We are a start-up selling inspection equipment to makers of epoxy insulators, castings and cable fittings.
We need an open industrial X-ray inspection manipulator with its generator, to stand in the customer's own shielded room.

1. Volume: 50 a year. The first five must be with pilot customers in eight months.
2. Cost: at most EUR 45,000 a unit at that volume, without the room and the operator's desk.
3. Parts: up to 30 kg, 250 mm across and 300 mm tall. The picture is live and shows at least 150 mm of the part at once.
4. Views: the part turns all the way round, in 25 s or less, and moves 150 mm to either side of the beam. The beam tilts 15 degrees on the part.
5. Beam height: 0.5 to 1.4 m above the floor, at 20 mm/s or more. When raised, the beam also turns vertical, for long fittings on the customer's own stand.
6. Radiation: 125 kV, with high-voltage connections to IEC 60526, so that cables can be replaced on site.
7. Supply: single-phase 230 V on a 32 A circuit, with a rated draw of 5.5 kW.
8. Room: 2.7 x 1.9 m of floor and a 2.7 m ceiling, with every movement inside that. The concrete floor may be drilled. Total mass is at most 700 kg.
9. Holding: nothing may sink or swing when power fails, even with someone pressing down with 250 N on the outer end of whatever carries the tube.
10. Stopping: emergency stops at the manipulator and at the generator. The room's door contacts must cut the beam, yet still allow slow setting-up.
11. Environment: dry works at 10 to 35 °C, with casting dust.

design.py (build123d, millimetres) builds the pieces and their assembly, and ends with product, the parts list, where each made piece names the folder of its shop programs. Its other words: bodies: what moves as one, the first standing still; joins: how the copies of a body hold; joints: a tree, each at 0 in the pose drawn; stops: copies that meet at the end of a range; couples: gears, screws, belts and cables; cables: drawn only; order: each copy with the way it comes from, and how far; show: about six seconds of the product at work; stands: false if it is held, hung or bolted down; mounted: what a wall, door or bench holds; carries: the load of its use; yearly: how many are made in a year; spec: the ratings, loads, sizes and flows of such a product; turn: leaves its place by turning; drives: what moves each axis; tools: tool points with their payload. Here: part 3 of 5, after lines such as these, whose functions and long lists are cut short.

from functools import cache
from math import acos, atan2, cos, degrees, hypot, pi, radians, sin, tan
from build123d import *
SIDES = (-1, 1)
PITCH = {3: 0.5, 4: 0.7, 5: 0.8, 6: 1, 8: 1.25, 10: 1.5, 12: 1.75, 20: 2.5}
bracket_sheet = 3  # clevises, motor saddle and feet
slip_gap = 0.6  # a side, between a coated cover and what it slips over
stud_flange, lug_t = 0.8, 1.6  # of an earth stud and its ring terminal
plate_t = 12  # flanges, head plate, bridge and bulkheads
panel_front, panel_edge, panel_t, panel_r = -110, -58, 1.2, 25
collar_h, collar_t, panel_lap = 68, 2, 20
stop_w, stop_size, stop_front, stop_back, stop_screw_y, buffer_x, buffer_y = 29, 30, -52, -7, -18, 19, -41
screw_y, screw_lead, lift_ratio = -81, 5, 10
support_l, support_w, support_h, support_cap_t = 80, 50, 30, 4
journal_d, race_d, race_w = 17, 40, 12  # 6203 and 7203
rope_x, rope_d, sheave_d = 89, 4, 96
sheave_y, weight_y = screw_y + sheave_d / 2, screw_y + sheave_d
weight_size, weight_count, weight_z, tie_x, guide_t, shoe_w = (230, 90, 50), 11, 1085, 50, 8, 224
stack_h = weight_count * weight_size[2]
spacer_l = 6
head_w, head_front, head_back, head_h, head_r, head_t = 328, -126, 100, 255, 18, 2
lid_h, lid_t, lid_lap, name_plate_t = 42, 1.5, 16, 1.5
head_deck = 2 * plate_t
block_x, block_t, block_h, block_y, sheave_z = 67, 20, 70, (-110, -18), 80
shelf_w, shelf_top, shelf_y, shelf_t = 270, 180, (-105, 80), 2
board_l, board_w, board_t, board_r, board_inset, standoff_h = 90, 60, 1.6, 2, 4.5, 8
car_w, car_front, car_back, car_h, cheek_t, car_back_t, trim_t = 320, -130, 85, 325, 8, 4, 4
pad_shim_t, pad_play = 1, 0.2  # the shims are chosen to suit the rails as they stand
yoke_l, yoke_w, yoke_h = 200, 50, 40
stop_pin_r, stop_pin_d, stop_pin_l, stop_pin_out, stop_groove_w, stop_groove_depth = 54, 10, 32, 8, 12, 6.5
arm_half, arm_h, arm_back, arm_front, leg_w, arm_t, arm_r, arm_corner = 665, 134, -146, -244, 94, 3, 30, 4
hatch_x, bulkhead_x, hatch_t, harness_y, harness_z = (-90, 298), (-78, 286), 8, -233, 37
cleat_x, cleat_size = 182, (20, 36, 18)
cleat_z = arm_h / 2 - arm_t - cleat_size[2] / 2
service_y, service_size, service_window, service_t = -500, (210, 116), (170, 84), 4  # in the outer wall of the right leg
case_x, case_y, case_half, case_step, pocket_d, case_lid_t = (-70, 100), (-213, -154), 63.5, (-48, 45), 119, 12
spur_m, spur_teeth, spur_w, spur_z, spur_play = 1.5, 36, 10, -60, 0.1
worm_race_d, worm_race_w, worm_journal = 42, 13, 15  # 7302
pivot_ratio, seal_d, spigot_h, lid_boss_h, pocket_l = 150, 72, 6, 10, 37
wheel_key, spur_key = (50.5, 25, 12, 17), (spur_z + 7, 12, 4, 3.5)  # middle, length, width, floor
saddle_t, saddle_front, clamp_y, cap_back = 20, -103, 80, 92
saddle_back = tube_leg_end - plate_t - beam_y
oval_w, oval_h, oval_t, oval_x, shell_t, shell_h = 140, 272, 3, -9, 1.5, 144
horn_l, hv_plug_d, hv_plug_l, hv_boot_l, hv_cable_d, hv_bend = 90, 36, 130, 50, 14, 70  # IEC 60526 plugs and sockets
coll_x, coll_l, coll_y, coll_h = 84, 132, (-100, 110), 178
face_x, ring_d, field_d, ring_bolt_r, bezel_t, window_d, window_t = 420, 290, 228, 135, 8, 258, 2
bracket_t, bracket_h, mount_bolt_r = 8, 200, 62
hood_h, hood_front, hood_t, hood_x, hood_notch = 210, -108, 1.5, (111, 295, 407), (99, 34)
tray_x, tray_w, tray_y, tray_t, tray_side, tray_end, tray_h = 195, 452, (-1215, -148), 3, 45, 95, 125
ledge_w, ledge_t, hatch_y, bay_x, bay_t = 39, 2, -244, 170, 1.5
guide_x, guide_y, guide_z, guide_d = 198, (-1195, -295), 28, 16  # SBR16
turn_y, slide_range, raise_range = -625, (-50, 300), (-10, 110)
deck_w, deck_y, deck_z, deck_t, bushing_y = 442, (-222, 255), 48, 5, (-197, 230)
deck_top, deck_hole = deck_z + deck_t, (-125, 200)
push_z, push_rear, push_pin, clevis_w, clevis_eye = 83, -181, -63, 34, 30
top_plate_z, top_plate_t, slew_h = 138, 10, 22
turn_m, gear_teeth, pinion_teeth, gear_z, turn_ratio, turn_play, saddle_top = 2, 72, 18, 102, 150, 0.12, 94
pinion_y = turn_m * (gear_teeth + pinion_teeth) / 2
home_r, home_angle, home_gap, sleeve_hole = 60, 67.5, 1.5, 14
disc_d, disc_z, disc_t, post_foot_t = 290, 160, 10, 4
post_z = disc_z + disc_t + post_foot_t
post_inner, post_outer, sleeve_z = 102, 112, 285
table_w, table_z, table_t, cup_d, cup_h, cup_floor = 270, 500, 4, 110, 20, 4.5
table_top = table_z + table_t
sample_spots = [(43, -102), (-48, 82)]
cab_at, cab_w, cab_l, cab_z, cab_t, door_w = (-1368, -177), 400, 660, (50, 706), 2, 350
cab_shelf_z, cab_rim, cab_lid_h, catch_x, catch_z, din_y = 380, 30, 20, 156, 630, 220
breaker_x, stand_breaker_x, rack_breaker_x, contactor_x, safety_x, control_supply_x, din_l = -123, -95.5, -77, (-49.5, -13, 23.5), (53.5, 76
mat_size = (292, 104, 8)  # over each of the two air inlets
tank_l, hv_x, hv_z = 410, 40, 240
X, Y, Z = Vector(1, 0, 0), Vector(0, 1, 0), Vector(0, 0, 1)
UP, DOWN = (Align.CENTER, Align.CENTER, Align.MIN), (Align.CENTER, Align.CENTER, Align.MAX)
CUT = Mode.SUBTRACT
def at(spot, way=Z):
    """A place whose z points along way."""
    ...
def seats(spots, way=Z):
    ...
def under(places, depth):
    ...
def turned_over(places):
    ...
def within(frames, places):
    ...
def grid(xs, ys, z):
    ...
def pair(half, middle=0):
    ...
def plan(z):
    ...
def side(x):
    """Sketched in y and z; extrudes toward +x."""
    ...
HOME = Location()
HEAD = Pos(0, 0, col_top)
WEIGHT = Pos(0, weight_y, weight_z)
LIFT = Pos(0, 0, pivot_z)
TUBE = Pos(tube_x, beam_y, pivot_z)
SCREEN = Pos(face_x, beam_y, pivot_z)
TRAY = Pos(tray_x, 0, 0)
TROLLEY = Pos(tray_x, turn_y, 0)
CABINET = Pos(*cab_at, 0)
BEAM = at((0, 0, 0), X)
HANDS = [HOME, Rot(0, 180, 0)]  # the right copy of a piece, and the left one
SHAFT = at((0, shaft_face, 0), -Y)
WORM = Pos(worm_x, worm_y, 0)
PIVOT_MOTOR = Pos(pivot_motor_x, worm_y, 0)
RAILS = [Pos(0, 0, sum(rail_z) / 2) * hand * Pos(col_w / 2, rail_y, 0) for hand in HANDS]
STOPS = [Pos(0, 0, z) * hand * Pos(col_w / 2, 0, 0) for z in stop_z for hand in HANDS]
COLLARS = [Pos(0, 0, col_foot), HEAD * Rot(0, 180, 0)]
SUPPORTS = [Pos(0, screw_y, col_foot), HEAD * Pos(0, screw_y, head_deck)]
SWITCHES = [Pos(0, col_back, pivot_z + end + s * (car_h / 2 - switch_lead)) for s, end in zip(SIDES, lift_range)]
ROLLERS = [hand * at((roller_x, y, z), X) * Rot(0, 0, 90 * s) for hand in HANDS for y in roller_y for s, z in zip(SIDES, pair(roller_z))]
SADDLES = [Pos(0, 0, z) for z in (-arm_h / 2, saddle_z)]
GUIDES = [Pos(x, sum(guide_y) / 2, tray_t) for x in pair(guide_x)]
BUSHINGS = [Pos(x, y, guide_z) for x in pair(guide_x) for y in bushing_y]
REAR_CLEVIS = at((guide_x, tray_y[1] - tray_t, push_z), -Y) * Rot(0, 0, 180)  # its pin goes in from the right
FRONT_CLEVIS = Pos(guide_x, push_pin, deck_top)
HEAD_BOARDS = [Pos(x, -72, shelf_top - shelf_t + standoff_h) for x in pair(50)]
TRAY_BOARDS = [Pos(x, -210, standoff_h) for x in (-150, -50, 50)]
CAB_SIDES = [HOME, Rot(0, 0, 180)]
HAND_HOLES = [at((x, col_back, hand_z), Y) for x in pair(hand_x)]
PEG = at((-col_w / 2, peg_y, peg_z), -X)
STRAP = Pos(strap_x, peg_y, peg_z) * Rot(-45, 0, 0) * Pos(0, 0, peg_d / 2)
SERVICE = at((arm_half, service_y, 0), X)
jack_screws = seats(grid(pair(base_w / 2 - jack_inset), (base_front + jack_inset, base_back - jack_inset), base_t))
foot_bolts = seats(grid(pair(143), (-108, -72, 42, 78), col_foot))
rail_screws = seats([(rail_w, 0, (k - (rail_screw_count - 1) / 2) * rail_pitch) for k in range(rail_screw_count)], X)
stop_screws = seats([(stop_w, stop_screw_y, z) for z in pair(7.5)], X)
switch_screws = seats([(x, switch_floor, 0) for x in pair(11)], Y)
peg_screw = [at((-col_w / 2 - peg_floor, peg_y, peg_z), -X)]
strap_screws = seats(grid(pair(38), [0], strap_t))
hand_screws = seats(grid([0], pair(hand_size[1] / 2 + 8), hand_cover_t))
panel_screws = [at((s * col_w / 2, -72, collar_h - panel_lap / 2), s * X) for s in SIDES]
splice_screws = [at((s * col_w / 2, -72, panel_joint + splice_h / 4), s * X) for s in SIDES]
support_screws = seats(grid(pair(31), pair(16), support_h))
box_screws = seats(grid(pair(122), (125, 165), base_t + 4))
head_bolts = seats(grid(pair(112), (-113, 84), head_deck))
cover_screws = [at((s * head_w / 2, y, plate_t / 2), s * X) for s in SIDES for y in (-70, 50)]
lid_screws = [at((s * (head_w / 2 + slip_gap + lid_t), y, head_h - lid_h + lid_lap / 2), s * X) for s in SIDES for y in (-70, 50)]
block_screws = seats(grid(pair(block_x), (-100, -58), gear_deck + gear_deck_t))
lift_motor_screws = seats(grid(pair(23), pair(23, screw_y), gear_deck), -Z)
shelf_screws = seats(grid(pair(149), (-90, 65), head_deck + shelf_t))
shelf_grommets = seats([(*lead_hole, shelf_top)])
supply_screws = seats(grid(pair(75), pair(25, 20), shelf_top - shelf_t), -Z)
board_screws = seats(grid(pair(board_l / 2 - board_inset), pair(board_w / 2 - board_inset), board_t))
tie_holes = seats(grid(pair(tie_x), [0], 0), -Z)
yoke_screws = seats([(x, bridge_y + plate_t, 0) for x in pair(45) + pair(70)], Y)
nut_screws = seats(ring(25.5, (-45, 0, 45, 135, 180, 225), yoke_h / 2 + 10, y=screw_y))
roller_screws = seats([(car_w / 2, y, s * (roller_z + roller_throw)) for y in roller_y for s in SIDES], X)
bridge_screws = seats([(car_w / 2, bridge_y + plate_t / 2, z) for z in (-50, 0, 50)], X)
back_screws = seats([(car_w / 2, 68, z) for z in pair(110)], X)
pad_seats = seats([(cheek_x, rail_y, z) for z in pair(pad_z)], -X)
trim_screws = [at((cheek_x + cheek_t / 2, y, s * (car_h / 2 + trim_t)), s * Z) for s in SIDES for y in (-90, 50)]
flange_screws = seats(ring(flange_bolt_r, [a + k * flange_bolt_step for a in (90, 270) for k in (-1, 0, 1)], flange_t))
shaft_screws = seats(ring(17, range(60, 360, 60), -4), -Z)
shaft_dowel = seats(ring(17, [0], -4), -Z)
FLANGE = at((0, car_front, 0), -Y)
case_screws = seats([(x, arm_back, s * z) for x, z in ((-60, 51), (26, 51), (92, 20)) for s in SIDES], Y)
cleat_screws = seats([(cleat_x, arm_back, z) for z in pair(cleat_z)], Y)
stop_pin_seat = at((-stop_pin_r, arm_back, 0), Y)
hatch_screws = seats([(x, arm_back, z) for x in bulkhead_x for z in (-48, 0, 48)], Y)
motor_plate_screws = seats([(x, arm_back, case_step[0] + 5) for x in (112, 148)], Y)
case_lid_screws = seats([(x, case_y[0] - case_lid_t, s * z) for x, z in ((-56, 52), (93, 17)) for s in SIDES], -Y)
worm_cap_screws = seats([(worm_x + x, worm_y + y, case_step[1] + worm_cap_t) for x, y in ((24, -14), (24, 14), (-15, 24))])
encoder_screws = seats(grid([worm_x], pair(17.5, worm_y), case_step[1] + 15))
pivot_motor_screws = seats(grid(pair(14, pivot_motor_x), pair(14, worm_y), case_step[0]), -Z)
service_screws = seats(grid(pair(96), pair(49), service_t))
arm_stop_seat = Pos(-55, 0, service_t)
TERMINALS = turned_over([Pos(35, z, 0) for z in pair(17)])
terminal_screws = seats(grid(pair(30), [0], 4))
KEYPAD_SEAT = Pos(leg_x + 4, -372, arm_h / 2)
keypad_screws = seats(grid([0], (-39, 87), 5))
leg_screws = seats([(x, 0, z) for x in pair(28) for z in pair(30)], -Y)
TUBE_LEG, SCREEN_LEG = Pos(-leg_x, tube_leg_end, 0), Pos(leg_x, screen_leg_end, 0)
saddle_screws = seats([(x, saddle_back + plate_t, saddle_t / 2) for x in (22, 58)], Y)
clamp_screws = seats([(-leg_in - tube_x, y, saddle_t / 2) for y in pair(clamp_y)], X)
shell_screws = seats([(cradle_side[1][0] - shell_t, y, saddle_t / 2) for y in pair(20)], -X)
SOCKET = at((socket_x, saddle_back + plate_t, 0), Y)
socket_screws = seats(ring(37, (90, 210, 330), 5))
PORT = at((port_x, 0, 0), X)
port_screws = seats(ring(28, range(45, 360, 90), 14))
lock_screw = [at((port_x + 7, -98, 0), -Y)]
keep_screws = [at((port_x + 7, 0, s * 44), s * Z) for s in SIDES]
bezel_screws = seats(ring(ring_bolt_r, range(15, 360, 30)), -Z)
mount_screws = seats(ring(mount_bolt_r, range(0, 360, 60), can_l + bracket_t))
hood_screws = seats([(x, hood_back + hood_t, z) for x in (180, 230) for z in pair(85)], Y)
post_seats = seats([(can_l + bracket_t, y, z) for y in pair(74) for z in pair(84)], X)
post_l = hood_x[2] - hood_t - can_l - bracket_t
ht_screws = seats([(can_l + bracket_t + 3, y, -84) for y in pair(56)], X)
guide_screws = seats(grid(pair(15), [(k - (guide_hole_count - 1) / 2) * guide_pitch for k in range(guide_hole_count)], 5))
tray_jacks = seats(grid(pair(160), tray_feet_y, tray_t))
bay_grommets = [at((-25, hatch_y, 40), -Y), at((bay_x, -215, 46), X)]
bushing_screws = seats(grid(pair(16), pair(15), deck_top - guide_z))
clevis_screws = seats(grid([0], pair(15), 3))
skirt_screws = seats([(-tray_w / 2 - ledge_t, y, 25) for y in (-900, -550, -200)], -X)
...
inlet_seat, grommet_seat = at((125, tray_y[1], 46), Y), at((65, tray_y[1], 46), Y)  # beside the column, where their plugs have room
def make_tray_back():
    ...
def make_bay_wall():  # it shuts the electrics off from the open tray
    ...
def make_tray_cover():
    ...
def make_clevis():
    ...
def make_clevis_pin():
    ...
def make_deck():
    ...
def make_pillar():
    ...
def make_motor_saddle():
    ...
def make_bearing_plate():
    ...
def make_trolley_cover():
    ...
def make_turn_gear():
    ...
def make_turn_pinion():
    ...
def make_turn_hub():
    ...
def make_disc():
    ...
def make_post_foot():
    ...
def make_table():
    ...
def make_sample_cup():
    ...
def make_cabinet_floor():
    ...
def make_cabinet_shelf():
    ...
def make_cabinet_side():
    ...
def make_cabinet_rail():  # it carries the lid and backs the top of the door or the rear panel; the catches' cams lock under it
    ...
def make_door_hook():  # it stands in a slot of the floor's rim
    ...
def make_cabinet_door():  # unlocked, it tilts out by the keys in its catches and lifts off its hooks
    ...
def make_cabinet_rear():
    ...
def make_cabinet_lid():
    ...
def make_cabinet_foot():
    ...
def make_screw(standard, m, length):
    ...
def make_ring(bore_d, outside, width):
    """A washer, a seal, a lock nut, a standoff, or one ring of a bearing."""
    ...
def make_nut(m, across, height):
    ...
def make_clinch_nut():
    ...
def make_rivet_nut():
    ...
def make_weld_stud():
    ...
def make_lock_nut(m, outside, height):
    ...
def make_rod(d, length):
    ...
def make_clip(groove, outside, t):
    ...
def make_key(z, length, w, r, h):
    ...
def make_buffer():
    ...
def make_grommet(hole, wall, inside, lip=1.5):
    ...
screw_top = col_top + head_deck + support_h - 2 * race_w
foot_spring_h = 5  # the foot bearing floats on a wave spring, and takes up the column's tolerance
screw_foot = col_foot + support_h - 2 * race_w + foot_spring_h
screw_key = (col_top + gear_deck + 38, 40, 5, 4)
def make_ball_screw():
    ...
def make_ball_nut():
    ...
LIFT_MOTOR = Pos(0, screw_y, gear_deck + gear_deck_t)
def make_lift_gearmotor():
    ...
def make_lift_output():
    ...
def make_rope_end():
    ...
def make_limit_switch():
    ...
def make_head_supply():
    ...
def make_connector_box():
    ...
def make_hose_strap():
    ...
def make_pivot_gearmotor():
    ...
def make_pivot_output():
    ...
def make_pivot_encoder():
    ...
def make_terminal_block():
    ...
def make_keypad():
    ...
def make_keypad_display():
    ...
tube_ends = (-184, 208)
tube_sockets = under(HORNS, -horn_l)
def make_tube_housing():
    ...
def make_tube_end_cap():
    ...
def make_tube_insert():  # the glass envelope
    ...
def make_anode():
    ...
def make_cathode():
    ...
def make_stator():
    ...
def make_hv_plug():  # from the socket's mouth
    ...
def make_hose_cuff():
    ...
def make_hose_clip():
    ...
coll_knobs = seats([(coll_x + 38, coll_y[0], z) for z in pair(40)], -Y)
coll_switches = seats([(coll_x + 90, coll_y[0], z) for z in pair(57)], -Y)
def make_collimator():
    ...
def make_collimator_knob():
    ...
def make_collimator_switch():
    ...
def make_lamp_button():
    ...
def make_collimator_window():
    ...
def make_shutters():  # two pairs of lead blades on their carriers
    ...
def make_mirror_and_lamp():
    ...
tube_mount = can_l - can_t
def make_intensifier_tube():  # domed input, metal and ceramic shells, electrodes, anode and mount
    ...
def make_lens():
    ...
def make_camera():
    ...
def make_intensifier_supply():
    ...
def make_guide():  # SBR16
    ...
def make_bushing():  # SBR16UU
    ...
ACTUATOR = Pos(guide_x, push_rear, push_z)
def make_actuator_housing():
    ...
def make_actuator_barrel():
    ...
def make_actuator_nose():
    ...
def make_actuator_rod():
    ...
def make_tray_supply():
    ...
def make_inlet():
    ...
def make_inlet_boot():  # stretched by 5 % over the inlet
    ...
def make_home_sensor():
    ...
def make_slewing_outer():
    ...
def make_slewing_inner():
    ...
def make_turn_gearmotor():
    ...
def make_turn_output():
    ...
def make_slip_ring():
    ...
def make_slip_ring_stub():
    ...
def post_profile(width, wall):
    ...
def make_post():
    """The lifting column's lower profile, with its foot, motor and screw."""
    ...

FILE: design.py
def make_post_sleeve():
    """The lifting column's upper profile, with its head, glides and nut tube."""
    height = table_z - sleeve_z
    with BuildPart() as p:
        extrude(post_profile(post_outer, 3.5), -height)
        extrude(rectangle(pair(63), pair(63), 8), -8)
        with Locations(*[Rot(0, 0, a) for a in range(0, 360, 90)]):
            with Locations((post_inner / 2 + 0.05, 0, -height)):
                Box(2, 50, 60, align=(Align.MIN, Align.CENTER, Align.MIN))
        boss([at((-6, 0, -8), -Z)], 22, 160)
        bore([at((-6, 0, -168), -Z)], 12.2, 158)
        bore(under(table_screws, table_t), 5, 8)
    return p.part


def insulator(d, height, ribs, first, top=()):
    r = d / 2
    sheds = [c for k in range(ribs) for z in [first + 11.5 * k] for c in ((r, z), (r - 5, z + 2.5), (r - 5, z + 5), (r, z + 8))]
    return section([(0, 0), (r, 0, 2), *sheds, *(top or [(r, height, 2)]), (0, height)])


def make_tall_insulator():
    with BuildPart() as p:
        revolve(insulator(80, 232, 15, 28, [(40, 214, 3), (31, 214), (31, 232, 2)]), Axis.Z)
        bore([at((0, 0, 232))], 16, 15)
    return p.part


def make_short_insulator():
    with BuildPart() as p:
        revolve(insulator(70, 138, 8, 22), Axis.Z)
        bore(seats(grid([0], (-18, 0, 18), 138)), 16, 15)
    return p.part


# Bought units of the cabinet


def make_hv_tank():
    z = cab_z[0] + cab_t
    with BuildPart() as p:
        extrude(plan(z) * rectangle(pair(145), pair(tank_l / 2), 10), 240)
        extrude(plan(z + 232) * rectangle(pair(155), pair(tank_l / 2 + 10), 10), 8)
        boss(under(tank_sockets, 20), 66, 20)  # 75 kV three-pin sockets
        bore(tank_sockets, hv_plug_d, hv_plug_l)
        block(pair(50), (-150, -110), (z + 240, z + 260))
        boss([tank_stud], 10, stud_flange)  # its earth stud
        boss([tank_stud], 5, 12)
        bore(under(tank_screws, cab_t), 8, 16)
    return p.part


def make_inverter():
    z = cab_shelf_z + cab_t
    with BuildPart() as p:
        block(pair(140), (-295, -45), (z, z + 70))
        for x in range(-130, -20, 12):
            block((x, x + 5), (-295, -45), (z + 70, z + 120))
        boss(seats(grid((30, 100), (-250, -170, -90), z + 70)), 62, 110)
        bore(under(inverter_screws, cab_t), 6, 12)
    return p.part


def make_card_rack():  # control, filament and anode starter boards
    z = cab_shelf_z + cab_t
    with BuildPart() as p:
        block(pair(120), (5, 135), (z, z + 12))
        for y in (25, 65, 105):
            block(pair(110), (y, y + 1.6), (z + 12, z + 170))
            for x in (-70, 0, 70):
                block(pair(22, x), (y - 14, y), (z + 40, z + 70))
                block(pair(15, x), (y - 6, y), (z + 100, z + 140))
        bore(under(rack_screws, cab_t), 6, 11)
    return p.part


def make_din_rail():  # EN 60715, 35 x 7.5
    with BuildPart() as p:
        extrude(side(-din_l / 2) * outline([(-12.5, 1), (-12.5, 7.5), (-17.5, 7.5), (-17.5, 6.5), (-13.5, 6.5), (-13.5, 0), (13.5, 0), (13.5, 6.5), (17.5, 6.5), (17.5, 7.5), (12.5, 7.5), (12.5, 1)]), din_l, dir=X)
        clear(seats([(s.position.X, 0, 1) for s in din_screws]), 4, 1)
    return p.part


def make_din_module(width):
    with BuildPart() as p:
        block(pair(width / 2), pair(41), (2, 52))
        block(pair(width / 2), pair(22.5), (52, 78))
        jaw = [(18, 2), (16.8, 5.5), (16.8, 6.5), (17.5, 6.5), (17.5, 7.5)]
        extrude(side(0) * outline(jaw + [(-y, z) for y, z in jaw[::-1]]), width / 2, both=True, mode=CUT)
    return p.part


def make_panel_switch(head_d):  # for a 22 mm hole
    with BuildPart() as p:
        revolve(section([(0, -45), (10.9, -45), (10.9, 0), (15, 0), (15, 10), (head_d / 2, 14), (head_d / 2, 24, 4), (0, 24)]), Axis.Z)
    return p.part


def make_outlet_panel():
    with BuildPart() as p:
        extrude(rectangle(pair(95), pair(32), 4), 2)
        boss(seats([(x, y, -12) for x, y in outlet_spots.values()]), 32, 30)
        bore(seats([(x, y, 18) for x, y in outlet_spots.values()]), 24, 14)
        clear(outlet_screws, 4, 2)
    return p.part


def make_cable_entry():  # one half of it
    with BuildPart() as p:
        extrude(rectangle(pair(94), pair(52), 4), 6)
        extrude(rectangle(pair(hv_x + 22), pair(22), 4), 20)
        bore(seats(grid(pair(hv_x), [0], 20)), hv_cable_d, 20)
        clear(entry_screws, 4, 6)
        block(pair(94), (-52, 0.1), (0, 20), CUT)
    return p.part


def make_fan():
    with BuildPart() as p:
        extrude(rectangle(pair(60), pair(60), 6), 25)
        Cylinder(57, 25, align=UP, mode=CUT)
        Cylinder(22, 25, align=UP)
        with PolarLocations(40, 4, 45):
            Box(40, 5, 3, align=UP)
        with PolarLocations(37, 7):
            with Locations(Pos(0, 0, 14) * Rot(35, 0, 0)):
                Box(34, 24, 1.5)
        bore(under(fan_screws, cab_t), 4, 25)
    return p.part


def make_filter_mat():  # its frame is glued to the sheet, and the mat pulls out of it
    w, h, t = mat_size
    with BuildPart() as p:
        extrude(rectangle(pair(w / 2), pair(h / 2), 4), t)
    return p.part


def make_earth_lug():
    with BuildPart() as p:
        extrude(Pos(0, -6) * slot(22, 10, 90), lug_t)
        bore([at((0, 0, lug_t))], 5.3, lug_t)
    return p.part


def make_catch():
    with BuildPart() as p:
        extrude(rectangle(pair(14), pair(14), 3), 3)
        boss([at((0, 0, 0), -Z)], 16, 14)
        bore([at((0, 0, 3))], 12, 12)
    return p.part


def make_catch_barrel():
    with BuildPart() as p:
        revolve(section([(0, -9), (6, -9), (6, 3), (8, 3), (8, 7, 1), (0, 7)]), Axis.Z)
        block(pair(1), pair(4), (1, 7), CUT)
    return p.part


def make_catch_cam():
    with BuildPart() as p:
        extrude(Pos(11, 0) * slot(48, 26), 5)
        Cylinder(8, 5, align=UP, mode=CUT)
    return p.part


# Screws: name: standard, thread, length, places. Those on the carriage, the arm and the trolley, and all lock nuts, are set with threadlocker.
CAP, FLAT, BUTTON, SET = "ISO4762", "ISO10642", "ISO7380", "ISO4026"
ON_BEAM = SCREEN * BEAM
SCREWS = {
    "Jack screw": (SET, 20, 30, jack_screws),
    "Foot bolt": (CAP, 12, 35, foot_bolts),
    "Rail screw": (FLAT, 6, 25, within(RAILS, rail_screws)),
    "Stop screw": (FLAT, 6, 35, within(STOPS, stop_screws)),
    "Switch screw": (BUTTON, 3, 10, within(SWITCHES, switch_screws)),
    "Peg screw": (CAP, 6, 20, peg_screw),
    "Strap screw": (BUTTON, 4, 8, within([STRAP], strap_screws)),
    "Hand cover screw": (BUTTON, 4, 6, within(HAND_HOLES, hand_screws)),
    "Panel screw": (BUTTON, 4, 6, within(COLLARS, panel_screws) + splice_screws),
    "Lower support screw": (CAP, 6, 40, within(SUPPORTS[:1], support_screws)),
    "Upper support screw": (CAP, 6, 45, under(within(SUPPORTS[1:], support_screws), -support_cap_t)),
    "Box screw": (CAP, 6, 12, box_screws),
    "Head bolt": (CAP, 8, 20, within([HEAD], head_bolts)),
    "Cover screw": (BUTTON, 4, 10, within([HEAD], cover_screws)),
    "Lid screw": (BUTTON, 4, 8, within([HEAD], lid_screws)),
    "Block screw": (CAP, 8, 90, within([HEAD], block_screws)),
    "Lift motor screw": (CAP, 6, 16, within([HEAD], lift_motor_screws)),
    "Shelf screw": (CAP, 5, 10, within([HEAD], shelf_screws)),
    "Head supply screw": (BUTTON, 4, 6, within([HEAD], supply_screws)),
    "Head board screw": (BUTTON, 3, 6, within([HEAD], within(HEAD_BOARDS, board_screws))),
    "Yoke screw": (FLAT, 8, 25, within([LIFT], yoke_screws)),
    "Ball nut screw": (CAP, 6, 20, within([LIFT], nut_screws)),
    "Roller screw": (FLAT, 8, 25, within([LIFT], within(HANDS, roller_screws))),
    "Bridge screw": (FLAT, 6, 20, within([LIFT], within(HANDS, bridge_screws))),
    "Back screw": (FLAT, 4, 12, within([LIFT], within(HANDS, back_screws))),
    "Trim screw": (BUTTON, 4, 12, within([LIFT], within(HANDS, trim_screws))),
    "Flange screw": (FLAT, 10, 25, within([LIFT * FLANGE], flange_screws)),
    "Shaft screw": (CAP, 8, 30, within([LIFT * FLANGE], shaft_screws)),
    "Case screw": (FLAT, 8, 20, within([LIFT], case_screws)),
    "Pivot plate screw": (FLAT, 6, 20, within([LIFT], hatch_screws + cleat_screws)),
    "Motor plate screw": (FLAT, 5, 16, within([LIFT], motor_plate_screws)),
    "Case lid screw": (CAP, 6, 20, within([LIFT], case_lid_screws)),
    "Worm cap screw": (CAP, 5, 16, within([LIFT], worm_cap_screws)),
    "Encoder screw": (CAP, 3, 14, within([LIFT], encoder_screws)),
    "Pivot motor screw": (FLAT, 5, 20, within([LIFT], pivot_motor_screws)),
    "Terminal screw": (CAP, 4, 8, within([LIFT * SERVICE], within(TERMINALS, terminal_screws))),
    "Service cover screw": (BUTTON, 4, 8, within([LIFT * SERVICE], service_screws)),
    "Keypad screw": (CAP, 3, 10, within([LIFT * KEYPAD_SEAT], keypad_screws)),
    "Cradle screw": (CAP, 8, 25, under(within([LIFT * TUBE_LEG], leg_screws), -plate_t)),
    "Bracket screw": (CAP, 8, 20, under(within([LIFT * SCREEN_LEG], leg_screws), -bracket_t)),
    "Saddle screw": (FLAT, 8, 25, within([TUBE], within(SADDLES, saddle_screws))),
    "Clamp screw": (CAP, 8, 90, within([TUBE], within(SADDLES, clamp_screws))),
    "Shell screw": (BUTTON, 4, 8, within([TUBE], within(SADDLES, shell_screws))),
    "Socket screw": (CAP, 4, 12, within([TUBE * SOCKET], socket_screws)),
    "Port screw": (FLAT, 6, 25, within([TUBE * PORT], port_screws)),
    "Lock screw": (CAP, 6, 65, under(within([TUBE], lock_screw), -3)),
    "Keep screw": (SET, 6, 8, within([TUBE], keep_screws)),
    "Bezel screw": (FLAT, 4, 16, within([ON_BEAM], bezel_screws)),
    "Mount screw": (CAP, 6, 20, within([ON_BEAM], mount_screws)),
    "Hood screw": (BUTTON, 4, 8, within([SCREEN], hood_screws)),
    "Hood post screw": (CAP, 5, 16, turned_over(under(within([SCREEN], post_seats), bracket_t))),
    "Hood cap screw": (BUTTON, 5, 10, under(within([SCREEN], post_seats), -post_l - hood_t)),
    "Intensifier supply screw": (CAP, 4, 10, within([SCREEN], ht_screws)),
    "Skirt screw": (BUTTON, 3, 6, within([TRAY], skirt_screws + lip_screws)),
    "Tab screw": (BUTTON, 4, 8, within([TRAY], tab_screw)),
    "Tray jack screw": (SET, 8, 12, under(within([TRAY], tray_jacks), tray_t - 12)),
    "Tray supply screw": (BUTTON, 3, 6, within([TRAY], tray_supply_screws)),
    "Tray board screw": (BUTTON, 3, 6, within([TRAY], within(TRAY_BOARDS, board_screws))),
    "Rear clevis screw": (BUTTON, 5, 12, within([TRAY * REAR_CLEVIS], clevis_screws)),
    "Front clevis screw": (BUTTON, 5, 8, within([TROLLEY * FRONT_CLEVIS], clevis_screws)),
    "Bushing screw": (FLAT, 5, 16, within([TROLLEY], within(BUSHINGS, bushing_screws))),
    "Pillar foot screw": (FLAT, 6, 16, turned_over(under(within([TROLLEY], pillar_spots), deck_t))),
    "Pillar head screw": (FLAT, 6, 20, under(within([TROLLEY], pillar_spots), -pillar_l - top_plate_t)),
    "Motor saddle screw": (BUTTON, 5, 8, within([TROLLEY], saddle_foot_screws)),
    "Turn motor screw": (BUTTON, 4, 10, within([TROLLEY], turn_motor_screws)),
    "Pinion screw": (BUTTON, 4, 10, [TROLLEY * Pos(0, pinion_y, gear_z + 14)]),
    "Slewing ring screw": (FLAT, 5, 20, within([TROLLEY], slew_screws)),
    "Trolley cover screw": (BUTTON, 4, 10, within([TROLLEY], trolley_screws)),
    "Gear screw": (FLAT, 5, 45, within([TROLLEY * Pos(0, 0, gear_z)], gear_screws)),
    "Slip ring screw": (BUTTON, 4, 10, within([TROLLEY * Pos(0, 0, gear_z)], slip_screws)),
    "Disc screw": (FLAT, 6, 20, within([TROLLEY * Pos(0, 0, disc_z)], disc_screws)),
    "Foot plate screw": (FLAT, 5, 12, within([TROLLEY * Pos(0, 0, disc_z + disc_t)], post_foot_screws)),
    "Post screw": (FLAT, 5, 12, within([TROLLEY * Pos(0, 0, disc_z + disc_t)], post_screws)),
    "Table screw": (FLAT, 5, 10, within([TROLLEY * Pos(0, 0, table_z)], table_screws)),
    "Cup screw": (FLAT, 3, 8, within([TROLLEY * Pos(0, 0, table_top)], cup_screws)),
    "Tank screw": (CAP, 8, 16, within([CABINET], tank_screws)),
    "Unit screw": (CAP, 6, 12, within([CABINET], inverter_screws + rack_screws)),
    "DIN rail screw": (BUTTON, 4, 6, within([CABINET], din_screws)),
    "Cabinet panel screw": (BUTTON, 4, 8, within([CABINET], rear_screws)),
    "Socket panel screw": (BUTTON, 4, 8, within([CABINET * outlet_seat], outlet_screws)),
    "Cable entry screw": (BUTTON, 4, 12, within([CABINET * entry_seat], entry_screws)),
    "Fan screw": (BUTTON, 4, 12, within([CABINET], within(FANS, fan_screws))),
    "Cabinet lid screw": (BUTTON, 4, 8, within([CABINET], within(CAB_SIDES, cab_lid_screws))),
    "Door peg screw": (BUTTON, 4, 8, within([CABINET], door_peg)),
}


def put(piece, places, frame=HOME):
    return [frame * place * piece for place in places]


def screws(name):
    *size, places = SCREWS[name]
    return put(make_screw(*size), places)


def up(z):
    return Pos(0, 0, z)


def behind(frame, places, grip):
    """Where the nuts of these screws bear."""
    return turned_over(under(within([frame], places), grip))


# Sheet under 3 thick takes self-clinching nuts
CLINCHED = {
    **{f"Collar-{k + 1}": behind(place, panel_screws, panel_t + collar_t) for k, place in enumerate(COLLARS)},
    "Panel splice-1": behind(HOME, splice_screws, panel_t + collar_t),
    "Tray cover-1": behind(TRAY, tab_screw, tray_t + ledge_t),
    "Cabinet floor-1": behind(CABINET, floor_screws, 2 * cab_t),
    "Cabinet rail-1": behind(CABINET, top_screws, 2 * cab_t),
    "Cabinet shelf-1": behind(CABINET, middle_screws, 2 * cab_t) + behind(CABINET, din_screws, 1 + cab_t),
    "Cabinet rear-1": behind(CABINET * outlet_seat, outlet_screws, 2 + cab_t) + behind(CABINET * entry_seat, entry_screws, 6 + cab_t),
}
CLINCH_NUTS = [(sheet, place) for sheet, places in CLINCHED.items() for place in places]
RIVET_NUTS = under(within([HEAD], lid_screws) + within([CABINET], within(CAB_SIDES, cab_lid_screws)), lid_t + slip_gap)
# Each frame and loose panel round mains or high voltage has an earth stud on bare metal
EARTHED = {
    "Cabinet shelf-1": CABINET * at((-150, 290, cab_shelf_z + cab_t)),
    "Cabinet rear-1": CABINET * at((-150, cab_l / 2 - cab_t, 580), -Y),
    "Cabinet door-1": CABINET * at((-150, cab_t - cab_l / 2, 520), Y),
    "Cabinet lid-1": CABINET * at((-150, 280, cab_z[1] + lid_t), -Z) * Rot(0, 0, 180),
    "Head shelf-1": HEAD * at((-121, 68, shelf_top)),
    "Tray back-1": TRAY * at((160, tray_y[1] - tray_t, 92), -Y),
    "Cradle back-1": TUBE * at((-22, saddle_back, 22), -Y),
}
LUGS = EARTHED | {"HV tank-1": CABINET * tank_stud}  # the tank comes with its stud


SCREW = Pos(0, screw_y, 0)
SHEAVES = [at((s * rope_x, sheave_y, sheave_z), s * X) for s in SIDES]
BUFFERS = [stop * at((buffer_x, buffer_y, s * stop_size / 2), s * Z) for stop, s in zip(STOPS, (1, -1, -1, 1))]
cage_top = plate_t + 2 * guide_t + stack_h + plate_t
yoke_ropes = seats(grid(pair(rope_x), [screw_y], yoke_h / 2))
weight_ropes = seats(grid(pair(rope_x), [0], cage_top))
tie_ends = tie_holes + seats(grid(pair(tie_x), [0], cage_top))
worm_bearings = [up(-case_step[1]), up(worm_shoulder)]
MESHED = Rot(0, 0, 180 / spur_teeth)
PINS = [REAR_CLEVIS, Pos(0, turn_y, 0) * FRONT_CLEVIS]
PIN = at((-clevis_w / 2, 0, clevis_eye), X)
PINION = TROLLEY * Pos(0, pinion_y, 0)
DIN_RAIL = CABINET * Pos(0, din_y, cab_shelf_z + cab_t)
FEET = [Rot(0, 0, a) * Pos(cab_w / 2 - 6, y, 0) for a in (0, 180) for y in pair(cab_l / 2 - 34)]

TRIMS = [up(s * (car_h + trim_t) / 2) * hand for s in SIDES for hand in HANDS]
standoff_places = lambda boards: under(within(boards, board_screws), board_t + standoff_h)
PADS = within(HANDS, pad_seats)
SWITCH_SEATS = [CABINET * stop_seat, CABINET * key_seat, LIFT * SERVICE * arm_stop_seat]
HV_SOCKETS = within([TUBE], tube_sockets) + within([CABINET], tank_sockets)

if __name__ == "__main__":
    inner_6203, outer_6203 = make_ring(journal_d, 24.4, race_w), make_ring(24.5, race_d, race_w)
    board, spacer, rope_end, spur_gear, clevis = make_drive_board(), make_spacer(), make_rope_end(), make_spur_gear(), make_clevis()
    assembly = Compound(children=[
        HOME * make_base_plate(),  # Base plate-1
        HOME * make_foot_flange(),  # Foot flange-1
        HOME * make_front_channel(),  # Front channel-1
        HOME * make_rear_channel(),  # Rear channel-1
        *put(make_hand_cover(), HAND_HOLES),  # Hand cover
        *put(make_collar(), COLLARS),  # Collar
        HOME * make_front_panel(),  # Front panel-1
        HOME * make_lower_panel(),  # Lower panel-1
        HOME * make_panel_splice(),  # Panel splice-1
        *put(make_rail(), RAILS),  # Rail
        *put(make_stop_block(), STOPS),  # Stop block
        *put(make_buffer(), BUFFERS),  # Buffer
        *put(make_limit_switch(), SWITCHES),  # Limit switch
        PEG * make_hose_peg(),  # Hose peg-1
        STRAP * make_hose_strap(),  # Hose strap-1
        HOME * make_connector_box(),  # Connector box-1
        HEAD * make_top_flange(),  # Top flange-1
        HEAD * make_head_plate(),  # Head plate-1
        *put(make_screw_support(), SUPPORTS),  # Screw support
        SUPPORTS[1] * make_support_cap(),  # Support cap-1
        SCREW * make_ball_screw(),  # Ball screw-1
        LIFT * SCREW * make_ball_nut(),  # Ball nut-1
        SCREW * make_key(*screw_key, 5),  # Screw key-1
        SCREW * up(screw_foot - foot_spring_h) * make_ring(33, 39, foot_spring_h),  # Foot spring-1
        SCREW * up(screw_foot) * inner_6203,  # Foot bearing inner-1
        SCREW * up(screw_foot) * outer_6203,  # Foot bearing outer-1
        *put(make_ring(journal_d, 28.4, race_w), [up(screw_top), up(screw_top + race_w)], SCREW),  # Thrust bearing inner
        *put(make_ring(28.5, race_d, race_w), [up(screw_top), up(screw_top + race_w)], SCREW),  # Thrust bearing outer
        SCREW * up(screw_top + 2 * race_w) * make_lock_nut(journal_d, 28, 5),  # Screw lock nut-1
        *put(make_sheave_block(), [Pos(x, 0, head_deck) for x in pair(block_x)], HEAD),  # Sheave block
        HEAD * at((0, sheave_y, sheave_z), X) * make_sheave_shaft(),  # Sheave shaft-1
        *put(spacer, under(SHEAVES, race_w / 2 + spacer_l) + under(SHEAVES, -race_w / 2), HEAD),  # Sheave spacer
        *put(inner_6203, under(SHEAVES, race_w / 2), HEAD),  # Sheave bearing inner
        *put(outer_6203, under(SHEAVES, race_w / 2), HEAD),  # Sheave bearing outer
        *put(make_sheave(), SHEAVES, HEAD),  # Sheave
        *put(make_clip(12, 23, 1.3), under(SHEAVES, -race_w / 2 - spacer_l - 0.1), HEAD),  # Sheave clip
        HEAD * make_gearbox_plate(),  # Gearbox plate-1
        HEAD * LIFT_MOTOR * make_lift_gearmotor(),  # Lift gearmotor-1
        HEAD * LIFT_MOTOR * make_lift_output(),  # Lift gearmotor output-1
        HEAD * make_head_shelf(),  # Head shelf-1
        *put(make_grommet(20, shelf_t, 13), shelf_grommets, HEAD),  # Shelf grommet
        HEAD * make_head_supply(),  # Head supply-1
        *put(make_ring(3, 4.2, standoff_h), standoff_places(HEAD_BOARDS), HEAD),  # Head standoff
        *put(board, HEAD_BOARDS, HEAD),  # Drive board
        *put(board, TRAY_BOARDS, TRAY),  # Drive board
        HEAD * make_head_cover(),  # Head cover-1
        HEAD * make_lid_band(),  # Lid band-1
        HEAD * make_lid_top(),  # Lid top-1
        HEAD * at((-2, head_front, 35), -Y) * make_name_plate(),  # Name plate-1
        *put(make_cage_plate(), [up(0), up(cage_top - plate_t)], WEIGHT),  # Cage plate
        *put(make_weight_guide(), [up(plate_t), up(cage_top - plate_t - guide_t)], WEIGHT),  # Weight guide
        *put(make_weight(), [up(plate_t + guide_t + k * weight_size[2]) for k in range(weight_count)], WEIGHT),  # Weight
        *put(make_rod(12, cage_top + 30), [Pos(x, 0, -15) for x in pair(tie_x)], WEIGHT),  # Tie rod
        *put(make_nut(12, 18, 10.8), tie_ends, WEIGHT),  # Tie nut
        *put(rope_end, weight_ropes, WEIGHT),  # Rope end
        *put(rope_end, yoke_ropes, LIFT),  # Rope end
        *put(make_nut(8, 13, 6.8), weight_ropes, WEIGHT),  # Rope nut
        *put(make_nut(8, 13, 6.8), yoke_ropes, LIFT),  # Rope nut
        LIFT * make_carriage_front(),  # Carriage front-1
        *put(make_carriage_cheek(), HANDS, LIFT),  # Carriage cheek
        LIFT * make_carriage_back(),  # Carriage back-1
        *put(make_carriage_trim(), TRIMS, LIFT),  # Carriage trim
        LIFT * make_bridge(),  # Bridge-1
        LIFT * make_yoke(),  # Yoke-1
        *put(make_roller_pin(), ROLLERS, LIFT),  # Roller pin
        *put(inner_6203, ROLLERS, LIFT),  # Roller inner
        *put(outer_6203, ROLLERS, LIFT),  # Roller outer
        *put(spacer, under(ROLLERS, -race_w), LIFT),  # Roller spacer
        *put(make_ring(8.2, 14, pad_shim_t), PADS, LIFT),  # Pad shim
        *put(make_side_pad(), under(PADS, -pad_shim_t), LIFT),  # Side pad
        LIFT * FLANGE * make_pivot_flange(),  # Pivot flange-1
        LIFT * SHAFT * make_pivot_shaft(),  # Pivot shaft-1
        LIFT * FLANGE * under(shaft_dowel, 27)[0] * make_rod(8, 24),  # Pivot dowel-1
        LIFT * SHAFT * up(5) * make_ring(60, seal_d, 7),  # Pivot seal-1
        LIFT * SHAFT * up(13) * make_ring(50, 66, 20),  # Rear pivot cone-1
        LIFT * SHAFT * up(13) * make_ring(66.1, 80, 20),  # Rear pivot cup-1
        LIFT * SHAFT * up(36) * make_worm_wheel(),  # Worm wheel-1
        *put(make_key(*wheel_key, 8), [Rot(0, 0, a) for a in (0, 180)], LIFT * SHAFT),  # Wheel key
        LIFT * SHAFT * up(65) * make_ring(40, 58, 19),  # Front pivot cone-1
        LIFT * SHAFT * up(65) * make_ring(58.1, 68, 19),  # Front pivot cup-1
        LIFT * SHAFT * up(84) * make_ring(40, 66, 0.3),  # Grease ring-1
        LIFT * SHAFT * up(84.3) * make_lock_nut(40, 58, 9),  # Pivot lock nut-1
        LIFT * make_worm_case(),  # Worm case-1
        LIFT * make_case_lid(),  # Case lid-1
        LIFT * make_worm_cap(),  # Worm cap-1
        LIFT * make_pivot_encoder(),  # Pivot encoder-1
        LIFT * WORM * Rot(0, 0, 180) * make_worm(),  # Worm-1
        *put(make_ring(worm_journal, 26, worm_race_w), worm_bearings, LIFT * WORM),  # Worm bearing inner
        *put(make_ring(26.1, worm_race_d, worm_race_w), worm_bearings, LIFT * WORM),  # Worm bearing outer
        LIFT * WORM * Rot(0, 0, 180) * make_key(*spur_key, 4),  # Worm key-1
        *put(spur_gear, [WORM * Rot(0, 0, 180) * up(spur_z), PIVOT_MOTOR * MESHED * up(spur_z)], LIFT),  # Spur gear
        *put(make_clip(clip_groove[0], 18.5, 1.1), [place * up(spur_z - 1.12) * Rot(0, 0, 90) for place in (WORM, PIVOT_MOTOR)], LIFT),  # Gear clip
        LIFT * WORM * up(worm_top - magnet_seat) * make_rod(*magnet_size),  # Encoder magnet-1
        LIFT * make_motor_plate(),  # Motor plate-1
        LIFT * PIVOT_MOTOR * make_pivot_gearmotor(),  # Pivot gearmotor-1
        LIFT * PIVOT_MOTOR * MESHED * make_pivot_output(),  # Pivot gearmotor output-1
        LIFT * stop_pin_seat * up(stop_pin_out - stop_pin_l) * make_rod(stop_pin_d, stop_pin_l),  # Stop pin-1
        LIFT * make_pivot_plate(),  # Pivot plate-1
        LIFT * make_arm_bottom(),  # Arm bottom-1
        LIFT * make_arm_top(),  # Arm top-1
        LIFT * make_inner_wall(),  # Inner wall-1
        LIFT * make_tube_wall(),  # Tube wall-1
        LIFT * make_screen_wall(),  # Screen wall-1
        *put(make_bulkhead(), [Pos(x, 0, 0) for x in bulkhead_x], LIFT),  # Bulkhead
        *put(make_leg_end(), [TUBE_LEG, SCREEN_LEG], LIFT),  # Leg end
        *put(make_cleat(), [Pos(cleat_x, arm_back - hatch_t, z) for z in pair(cleat_z)], LIFT),  # Cleat
        LIFT * SERVICE * make_service_cover(),  # Service cover-1
        *put(make_terminal_block(), TERMINALS, LIFT * SERVICE),  # Terminal block
        LIFT * KEYPAD_SEAT * make_keypad(),  # Keypad-1
        LIFT * KEYPAD_SEAT * make_keypad_display(),  # Keypad display-1
        TUBE * make_cradle_back(),  # Cradle back-1
        *put(make_saddle(), SADDLES, TUBE),  # Saddle
        *put(make_clamp_cap(), SADDLES, TUBE),  # Clamp cap
        TUBE * make_cradle_shell(),  # Cradle shell-1
        TUBE * plug_seat * make_grommet(20, shell_t, 0),  # Shell plug-1
        TUBE * at((oval_x, saddle_front - shell_t, 0), -Y) * make_oval_cover(),  # Oval cover-1
        TUBE * SOCKET * make_hose_socket(),  # Hose socket-1
        TUBE * SOCKET * make_hose_cuff(),  # Hose cuff-1
        TUBE * SOCKET * up(24) * make_hose_clip(),  # Hose clip-1
        TUBE * make_tube_housing(),  # Tube housing-1
        *put(make_tube_end_cap(), [at((0, 0, z), s * Z) for s, z in zip(SIDES, tube_ends)], TUBE),  # Tube end cap
        TUBE * make_tube_insert(),  # Tube insert-1
        TUBE * make_anode(),  # Anode-1
        TUBE * make_cathode(),  # Cathode-1
        TUBE * make_stator(),  # Tube stator-1
        *put(make_hv_plug(), HV_SOCKETS),  # HV plug
        TUBE * PORT * make_port_ring(),  # Port ring-1
        TUBE * make_collimator(),  # Collimator-1
        *put(make_collimator_knob(), coll_knobs, TUBE),  # Collimator knob
        *put(make_collimator_switch(), coll_switches, TUBE),  # Collimator switch
        TUBE * at((coll_x + 90, coll_y[0], 0), -Y) * make_lamp_button(),  # Lamp button-1
        TUBE * make_collimator_window(),  # Collimator window-1
        TUBE * make_shutters(),  # Shutters-1
        TUBE * make_mirror_and_lamp(),  # Mirror and lamp-1
        ON_BEAM * make_bezel(),  # Bezel-1
        ON_BEAM * up(bezel_t) * make_input_window(),  # Input window-1
        ON_BEAM * make_face_ring(),  # Face ring-1
        ON_BEAM * make_intensifier_housing(),  # Intensifier housing-1
        ON_BEAM * make_intensifier_tube(),  # Intensifier tube-1
        ON_BEAM * up(tube_mount) * make_lens(),  # Lens-1
        ON_BEAM * up(tube_mount + 54) * make_camera(),  # Camera-1
        SCREEN * make_intensifier_bracket(),  # Intensifier bracket-1
        SCREEN * make_intensifier_supply(),  # Intensifier supply-1
        *put(make_hood_post(), post_seats, SCREEN),  # Hood post
        SCREEN * make_hood(),  # Hood-1
        SCREEN * make_hood_floor(),  # Hood floor-1
        SCREEN * make_hood_cap(),  # Hood cap-1
        TRAY * make_tray_pan(),  # Tray pan-1
        TRAY * make_tray_front(),  # Tray front-1
        TRAY * make_tray_back(),  # Tray back-1
        TRAY * make_tray_cover(),  # Tray cover-1
        TRAY * make_bay_wall(),  # Bay wall-1
        *put(make_grommet(20, bay_t, 13), bay_grommets, TRAY),  # Bay grommet
        *put(make_nut(8, 14, 6.5), tray_jacks, TRAY),  # Tray jack nut
        *put(make_guide(), GUIDES, TRAY),  # Guide
        *put(make_rod(5, 14), under(within(GUIDES, guide_screws), 5 + tray_t), TRAY),  # Guide stud
        *put(make_nut(5, 8, 4.7), within(GUIDES, guide_screws), TRAY),  # Guide nut
        *put(make_ring(3, 4.2, standoff_h), standoff_places(TRAY_BOARDS), TRAY),  # Tray standoff
        TRAY * make_tray_supply(),  # Tray supply-1
        TRAY * inlet_seat * make_inlet(),  # Mains inlet-1
        TRAY * inlet_seat * make_inlet_boot(),  # Inlet boot-1
        TRAY * grommet_seat * make_grommet(20, tray_t, 10),  # Tray grommet-1
        *put(clevis, PINS, TRAY),  # Clevis
        *put(make_nut(5, 8, 4.7), turned_over(under(clevis_screws, 3 + tray_t)), TRAY * REAR_CLEVIS),  # Clevis nut
        *put(make_clevis_pin(), within(PINS, [PIN]), TRAY),  # Clevis pin
        *put(make_clip(6, 12, 0.7), within(PINS, [PIN * up(clevis_w + 0.45)]), TRAY),  # Pin clip
        TRAY * ACTUATOR * make_actuator_housing(),  # Actuator housing-1
        TRAY * ACTUATOR * make_actuator_barrel(),  # Actuator barrel-1
        TRAY * ACTUATOR * make_actuator_nose(),  # Actuator nose-1
        TROLLEY * Pos(guide_x, push_pin, push_z) * make_actuator_rod(),  # Actuator rod-1
        *put(make_bushing(), BUSHINGS, TROLLEY),  # Bushing
        TROLLEY * make_deck(),  # Deck-1
        TROLLEY * Pos(*deck_hole, deck_top) * make_grommet(24, deck_t, 17),  # Deck grommet-1
        *put(make_pillar(), pillar_spots, TROLLEY),  # Pillar
        TROLLEY * make_motor_saddle(),  # Motor saddle-1
        TROLLEY * up(saddle_top) * make_grommet(sleeve_hole, bracket_sheet, 7.8, 0.8),  # Slip ring sleeve-1
        TROLLEY * home_seat[0] * make_home_sensor(),  # Home sensor-1
        *put(make_nut(8, 13, 4), home_seat + turned_over(under(home_seat, bracket_sheet)), TROLLEY),  # Sensor nut
        PINION * make_turn_gearmotor(),  # Turn gearmotor-1
        PINION * make_turn_output(),  # Turn gearmotor output-1
        PINION * up(gear_z - 1) * make_turn_pinion(),  # Turn pinion-1
        PINION * up(gear_z + 13) * make_ring(4.3, 12, 1),  # Pinion washer-1
        TROLLEY * make_bearing_plate(),  # Bearing plate-1
        TROLLEY * up(top_plate_z - slew_h) * make_slewing_outer(),  # Slewing ring outer-1
        TROLLEY * up(top_plate_z - slew_h) * make_slewing_inner(),  # Slewing ring inner-1
        TROLLEY * up(gear_z) * make_turn_gear(),  # Turn gear-1
        TROLLEY * up(gear_z) * make_slip_ring(),  # Slip ring-1
        TROLLEY * up(gear_z) * make_slip_ring_stub(),  # Slip ring stub-1
        TROLLEY * up(top_plate_z) * make_turn_hub(),  # Turn hub-1
        TROLLEY * make_trolley_cover(),  # Trolley cover-1
        TROLLEY * up(disc_z) * make_disc(),  # Disc-1
        TROLLEY * up(disc_z + disc_t) * make_post_foot(),  # Post foot-1
        TROLLEY * up(post_z) * make_post(),  # Post-1
        TROLLEY * up(table_z) * make_post_sleeve(),  # Post sleeve-1
        TROLLEY * up(table_z) * make_table(),  # Table-1
        TROLLEY * up(table_top) * make_sample_cup(),  # Sample cup-1
        TROLLEY * up(table_top + cup_floor) * make_tall_insulator(),  # Tall insulator-1
        *put(make_short_insulator(), [Pos(x, y, table_top) for x, y in sample_spots], TROLLEY),  # Short insulator
        *put(make_ring(8, 16, 15), [up(table_top + cup_floor + 217)] + [Pos(x, y + d, table_top + 123) for x, y in sample_spots for d in (-18, 0, 18)], TROLLEY),  # Insulator insert
        CABINET * make_cabinet_floor(),  # Cabinet floor-1
        *put(make_cabinet_foot(), FEET, CABINET),  # Cabinet foot
        CABINET * make_cabinet_shelf(),  # Cabinet shelf-1
        *put(make_cabinet_side(), CAB_SIDES, CABINET),  # Cabinet side
        CABINET * make_cabinet_door(),  # Cabinet door-1
        *put(make_door_hook(), HOOKS, CABINET),  # Door hook
        *put(make_nut(4, 7, 3.2), behind(CABINET, door_peg, cab_t)),  # Door peg nut
        *put(make_cabinet_rail(), CAB_SIDES, CABINET),  # Cabinet rail
        CABINET * make_cabinet_rear(),  # Cabinet rear-1
        CABINET * make_cabinet_lid(),  # Cabinet lid-1
        *put(make_catch(), catch_seats, CABINET),  # Catch
        *put(make_catch_barrel(), catch_seats, CABINET),  # Catch barrel
        *put(make_catch_cam(), [seat * Pos(0, 0, -cab_t - 5) * Rot(0, 0, a) for seat, a in zip(catch_seats, (180, 0))], CABINET),  # Catch cam
        CABINET * make_hv_tank(),  # HV tank-1
        CABINET * make_inverter(),  # Inverter-1
        CABINET * make_card_rack(),  # Generator boards-1
        DIN_RAIL * make_din_rail(),  # DIN rail-1
        DIN_RAIL * Pos(breaker_x, 0, 0) * make_din_module(36),  # Breaker-1
        DIN_RAIL * Pos(stand_breaker_x, 0, 0) * make_din_module(18),  # Stand breaker-1
        DIN_RAIL * Pos(rack_breaker_x, 0, 0) * make_din_module(18),  # Rack breaker-1
        *put(make_din_module(36), [Pos(x, 0, 0) for x in contactor_x], DIN_RAIL),  # Contactor
        *put(make_din_module(22.5), [Pos(x, 0, 0) for x in safety_x], DIN_RAIL),  # Safety relay
        DIN_RAIL * Pos(control_supply_x, 0, 0) * make_din_module(52.5),  # Control supply-1
        *put(make_filter_mat(), MATS, CABINET),  # Filter mat
        *put(make_fan(), FANS, CABINET),  # Fan
        *put(make_panel_switch(40), SWITCH_SEATS[::2]),  # Stop button
        SWITCH_SEATS[1] * make_panel_switch(24),  # Key switch-1
        *put(make_ring(21.8, 30, 6), under(SWITCH_SEATS[:2], cab_t + 6) + under(SWITCH_SEATS[2:], service_t + 6)),  # Switch nut
        CABINET * outlet_seat * make_outlet_panel(),  # Socket panel-1
        *put(make_cable_entry(), [entry_seat * Rot(0, 0, a) for a in (0, 180)], CABINET),  # Cable entry
        *put(make_clinch_nut(), [place for _, place in CLINCH_NUTS]),  # Clinch nut
        *put(make_rivet_nut(), RIVET_NUTS),  # Rivet nut
        *put(make_weld_stud(), EARTHED.values()),  # Earth stud
        *put(make_earth_lug(), under(LUGS.values(), -stud_flange)),  # Earth lug
        *put(make_nut(5, 8, 4.7), under(LUGS.values(), -stud_flange - lug_t)),  # Earth nut
        *screws("Jack screw"),  # Jack screw
        *screws("Foot bolt"),  # Foot bolt
        *screws("Rail screw"),  # Rail screw
        *screws("Stop screw"),  # Stop screw
        *screws("Switch screw"),  # Switch screw
        *screws("Peg screw"),  # Peg screw
        *screws("Strap screw"),  # Strap screw
        *screws("Hand cover screw"),  # Hand cover screw
        *screws("Panel screw"),  # Panel screw
        *screws("Lower support screw"),  # Lower support screw
        *screws("Upper support screw"),  # Upper support screw
        *screws("Box screw"),  # Box screw
        *screws("Head bolt"),  # Head bolt
        *screws("Cover screw"),  # Cover screw
        *screws("Lid screw"),  # Lid screw
        *screws("Block screw"),  # Block screw
        *screws("Lift motor screw"),  # Lift motor screw
        *screws("Shelf screw"),  # Shelf screw
        *screws("Head supply screw"),  # Head supply screw
        *screws("Head board screw"),  # Head board screw
        *screws("Yoke screw"),  # Yoke screw
        *screws("Ball nut screw"),  # Ball nut screw
        *screws("Roller screw"),  # Roller screw
        *screws("Bridge screw"),  # Bridge screw
        *screws("Back screw"),  # Back screw
        *screws("Trim screw"),  # Trim screw
        *screws("Flange screw"),  # Flange screw
        *screws("Shaft screw"),  # Shaft screw
        *screws("Case screw"),  # Case screw
        *screws("Pivot plate screw"),  # Pivot plate screw
        *screws("Motor plate screw"),  # Motor plate screw
        *screws("Case lid screw"),  # Case lid screw
        *screws("Worm cap screw"),  # Worm cap screw
        *screws("Encoder screw"),  # Encoder screw
        *screws("Pivot motor screw"),  # Pivot motor screw
        *screws("Terminal screw"),  # Terminal screw
        *screws("Service cover screw"),  # Service cover screw
        *screws("Keypad screw"),  # Keypad screw
        *screws("Cradle screw"),  # Cradle screw
        *screws("Bracket screw"),  # Bracket screw
        *screws("Saddle screw"),  # Saddle screw
        *screws("Clamp screw"),  # Clamp screw
        *screws("Shell screw"),  # Shell screw
        *screws("Socket screw"),  # Socket screw
        *screws("Port screw"),  # Port screw
        *screws("Lock screw"),  # Lock screw
        *screws("Keep screw"),  # Keep screw
        *screws("Bezel screw"),  # Bezel screw
        *screws("Mount screw"),  # Mount screw
        *screws("Hood screw"),  # Hood screw
        *screws("Hood post screw"),  # Hood post screw
        *screws("Hood cap screw"),  # Hood cap screw
        *screws("Intensifier supply screw"),  # Intensifier supply screw
        *screws("Skirt screw"),  # Skirt screw
        *screws("Tab screw"),  # Tab screw
        *screws("Tray jack screw"),  # Tray jack screw
        *screws("Tray supply screw"),  # Tray supply screw
        *screws("Tray board screw"),  # Tray board screw
        *screws("Rear clevis screw"),  # Rear clevis screw
        *screws("Front clevis screw"),  # Front clevis screw
        *screws("Bushing screw"),  # Bushing screw
        *screws("Pillar foot screw"),  # Pillar foot screw
        *screws("Pillar head screw"),  # Pillar head screw
        *screws("Motor saddle screw"),  # Motor saddle screw
        *screws("Turn motor screw"),  # Turn motor screw
        *screws("Pinion screw"),  # Pinion screw
        *screws("Slewing ring screw"),  # Slewing ring screw
        *screws("Trolley cover screw"),  # Trolley cover screw
        *screws("Gear screw"),  # Gear screw
        *screws("Slip ring screw"),  # Slip ring screw
        *screws("Disc screw"),  # Disc screw
        *screws("Foot plate screw"),  # Foot plate screw
        *screws("Post screw"),  # Post screw
        *screws("Table screw"),  # Table screw
        *screws("Cup screw"),  # Cup screw
        *screws("Tank screw"),  # Tank screw
        *screws("Unit screw"),  # Unit screw
        *screws("DIN rail screw"),  # DIN rail screw
        *screws("Cabinet panel screw"),  # Cabinet panel screw
        *screws("Socket panel screw"),  # Socket panel screw
        *screws("Cable entry screw"),  # Cable entry screw
        *screws("Fan screw"),  # Fan screw
        *screws("Cabinet lid screw"),  # Cabinet lid screw
        *screws("Door peg screw"),  # Door peg screw
    ])

WHITE, BLUE, ZINC, BLACK, ALU, DARK = "#d9dad5 paint", "#5b83b6 paint", "zinc steel", "blackened steel", "aluminium", "black plastic"
S235, DC01, C45, FREE, AL6061, AL5052, POM = "mild steel S235", "steel DC01", "steel C45", "free-cutting steel 11SMnPb30", "aluminium 6061-T6", "aluminium 5052-H32", "acetal (POM)"
MADE = [
    (S235, BLUE, "Base plate"),
    (S235, WHITE, "Foot flange, Front channel, Rear channel, Collar, Top flange, Carriage front, Carriage cheek, Carriage back, Carriage trim, Arm bottom, Arm top, Inner wall, Tube wall, Screen wall, Bulkhead, Leg end, "
                  "Panel splice, Cleat, Service cover, Door hook, Pivot plate, Cradle back, Oval cover, Tray pan, Tray front, Tray back, Deck, Cabinet foot"),
    (S235, ZINC, "Head plate, Support cap, Gearbox plate, Cage plate, Bridge, Yoke, Worm cap, Motor plate, Motor saddle"),
    (S235, BLACK, "Weight, Clevis"),
    (DC01, WHITE, "Front panel, Lower panel, Hand cover, Bay wall, Cabinet rail, Head cover, Lid band, Lid top, Cradle shell, Hood, Hood floor, Hood cap, Tray cover, Trolley cover, "
                  "Cabinet floor, Cabinet shelf, Cabinet side, Cabinet door, Cabinet rear, Cabinet lid"),
    (DC01, ZINC, "Head shelf"),
    ("hardened shaft steel", BLACK, "Rail"),
    (C45, WHITE, "Pivot flange"),
    (C45, BLACK, "Sheave, Sheave shaft, Roller pin, Spur gear, Turn gear, Turn pinion"),
    ("alloy steel 42CrMo4", BLACK, "Pivot shaft"),
    (FREE, ZINC, "Clevis pin"),
    (AL6061, WHITE, "Stop block, Saddle, Clamp cap"),
    (AL6061, ALU, "Hose peg, Screw support, Sheave block, Worm case, Case lid, Hose socket, Port ring, Bezel, Face ring, Hood post, Pillar, Bearing plate, Turn hub, Disc, Sample cup"),
    (AL5052, WHITE, "Intensifier housing, Intensifier bracket"),
    (AL5052, "white paint", "Name plate"),
    (AL5052, "#2b7ba6 paint", "Input window"),
    ("stainless steel 304", "stainless steel", "Post foot, Table"),
    (POM, "white plastic", "Weight guide, Side pad"),
    ("FR4", "green", "Drive board"),
]


def thread(male, d, start, end, pitch=None):
    return {"male": male, "d": d, "pitch": pitch or PITCH[d], "from": list(start), "to": list(end)}


def tapped(places, m, depth):
    return [thread(False, m, place.position, (place * up(-depth)).position) for place in places]


def bought(name, grams, finish="steel", material="steel", threads=(), **more):
    return {"bought": name, "grams": grams, "finish": finish, "material": material, **({"threads": threads} if threads else {}), **more}


BALL_SCREW = "ball screw 25 x 5, C7, machined ends, with flange nut"
LIFT_DRIVE = "worm gearbox motor 24 V 60 W 3000 rpm, 10:1, with brake and Hall encoder"
PIVOT_DRIVE = "worm gearbox motor 24 V 60 W 3000 rpm, 150:1, self-locking"
TURN_DRIVE = "worm gearbox motor 24 V 30 W 1800 rpm, 150:1, with Hall encoder"
PUSH_DRIVE = "linear actuator 24 V 30 W, 500 N, stroke 350, with limit switches and Hall sensor"
POST_DRIVE = "lifting column actuator 24 V 40 W, 1000 N, stroke 120, with limit switches and Hall sensor"
XRAY_TUBE = "X-ray source assembly 125 kV with rotating anode, 230 V stator and thermal switch, shielded and oil-filled"
COLLIMATOR = "X-ray collimator 125 kV with lead shutters and 24 V 5 W field lamp"
SLEWING = "four-point slewing ring bearing 80 x 165 x 22, sealed"
SLIP_RING = "capsule slip ring 22 mm, 6 ways, 5 A"
KEYPAD = "jog keypad 24 V with ten keys and display"
CATCH = "quarter-turn cam lock 16, square; open, it keeps its key"
SAMPLE = dict(finish="#5a1410 plastic", material="epoxy", prop=True)
PIECES = {name: {"folder": name.lower().replace(" ", "_"), "material": material, "finish": finish} for material, finish, names in MADE for name in names.split(", ")}
PIECES |= {name: {"folder": "spacer", "material": FREE, "finish": ZINC} for name in ("Sheave spacer", "Roller spacer")}
PIECES |= {name: {"bought": f"{standard} M{m}x{length}", "finish": ZINC} for name, (standard, m, length, _) in SCREWS.items()}
PIECES |= {f"{name} {part}": {"bought": "BEARING 6203"} for name in ("Foot bearing", "Sheave bearing", "Roller") for part in ("inner", "outer")}
PIECES["Jack screw"]["finish"] = BLACK
PIECES["Yoke"]["threads"] = tapped(yoke_ropes, 8, 22)
PIECES["Cage plate"]["threads"] = tapped(seats(grid(pair(rope_x), [0], plate_t)), 8, plate_t)
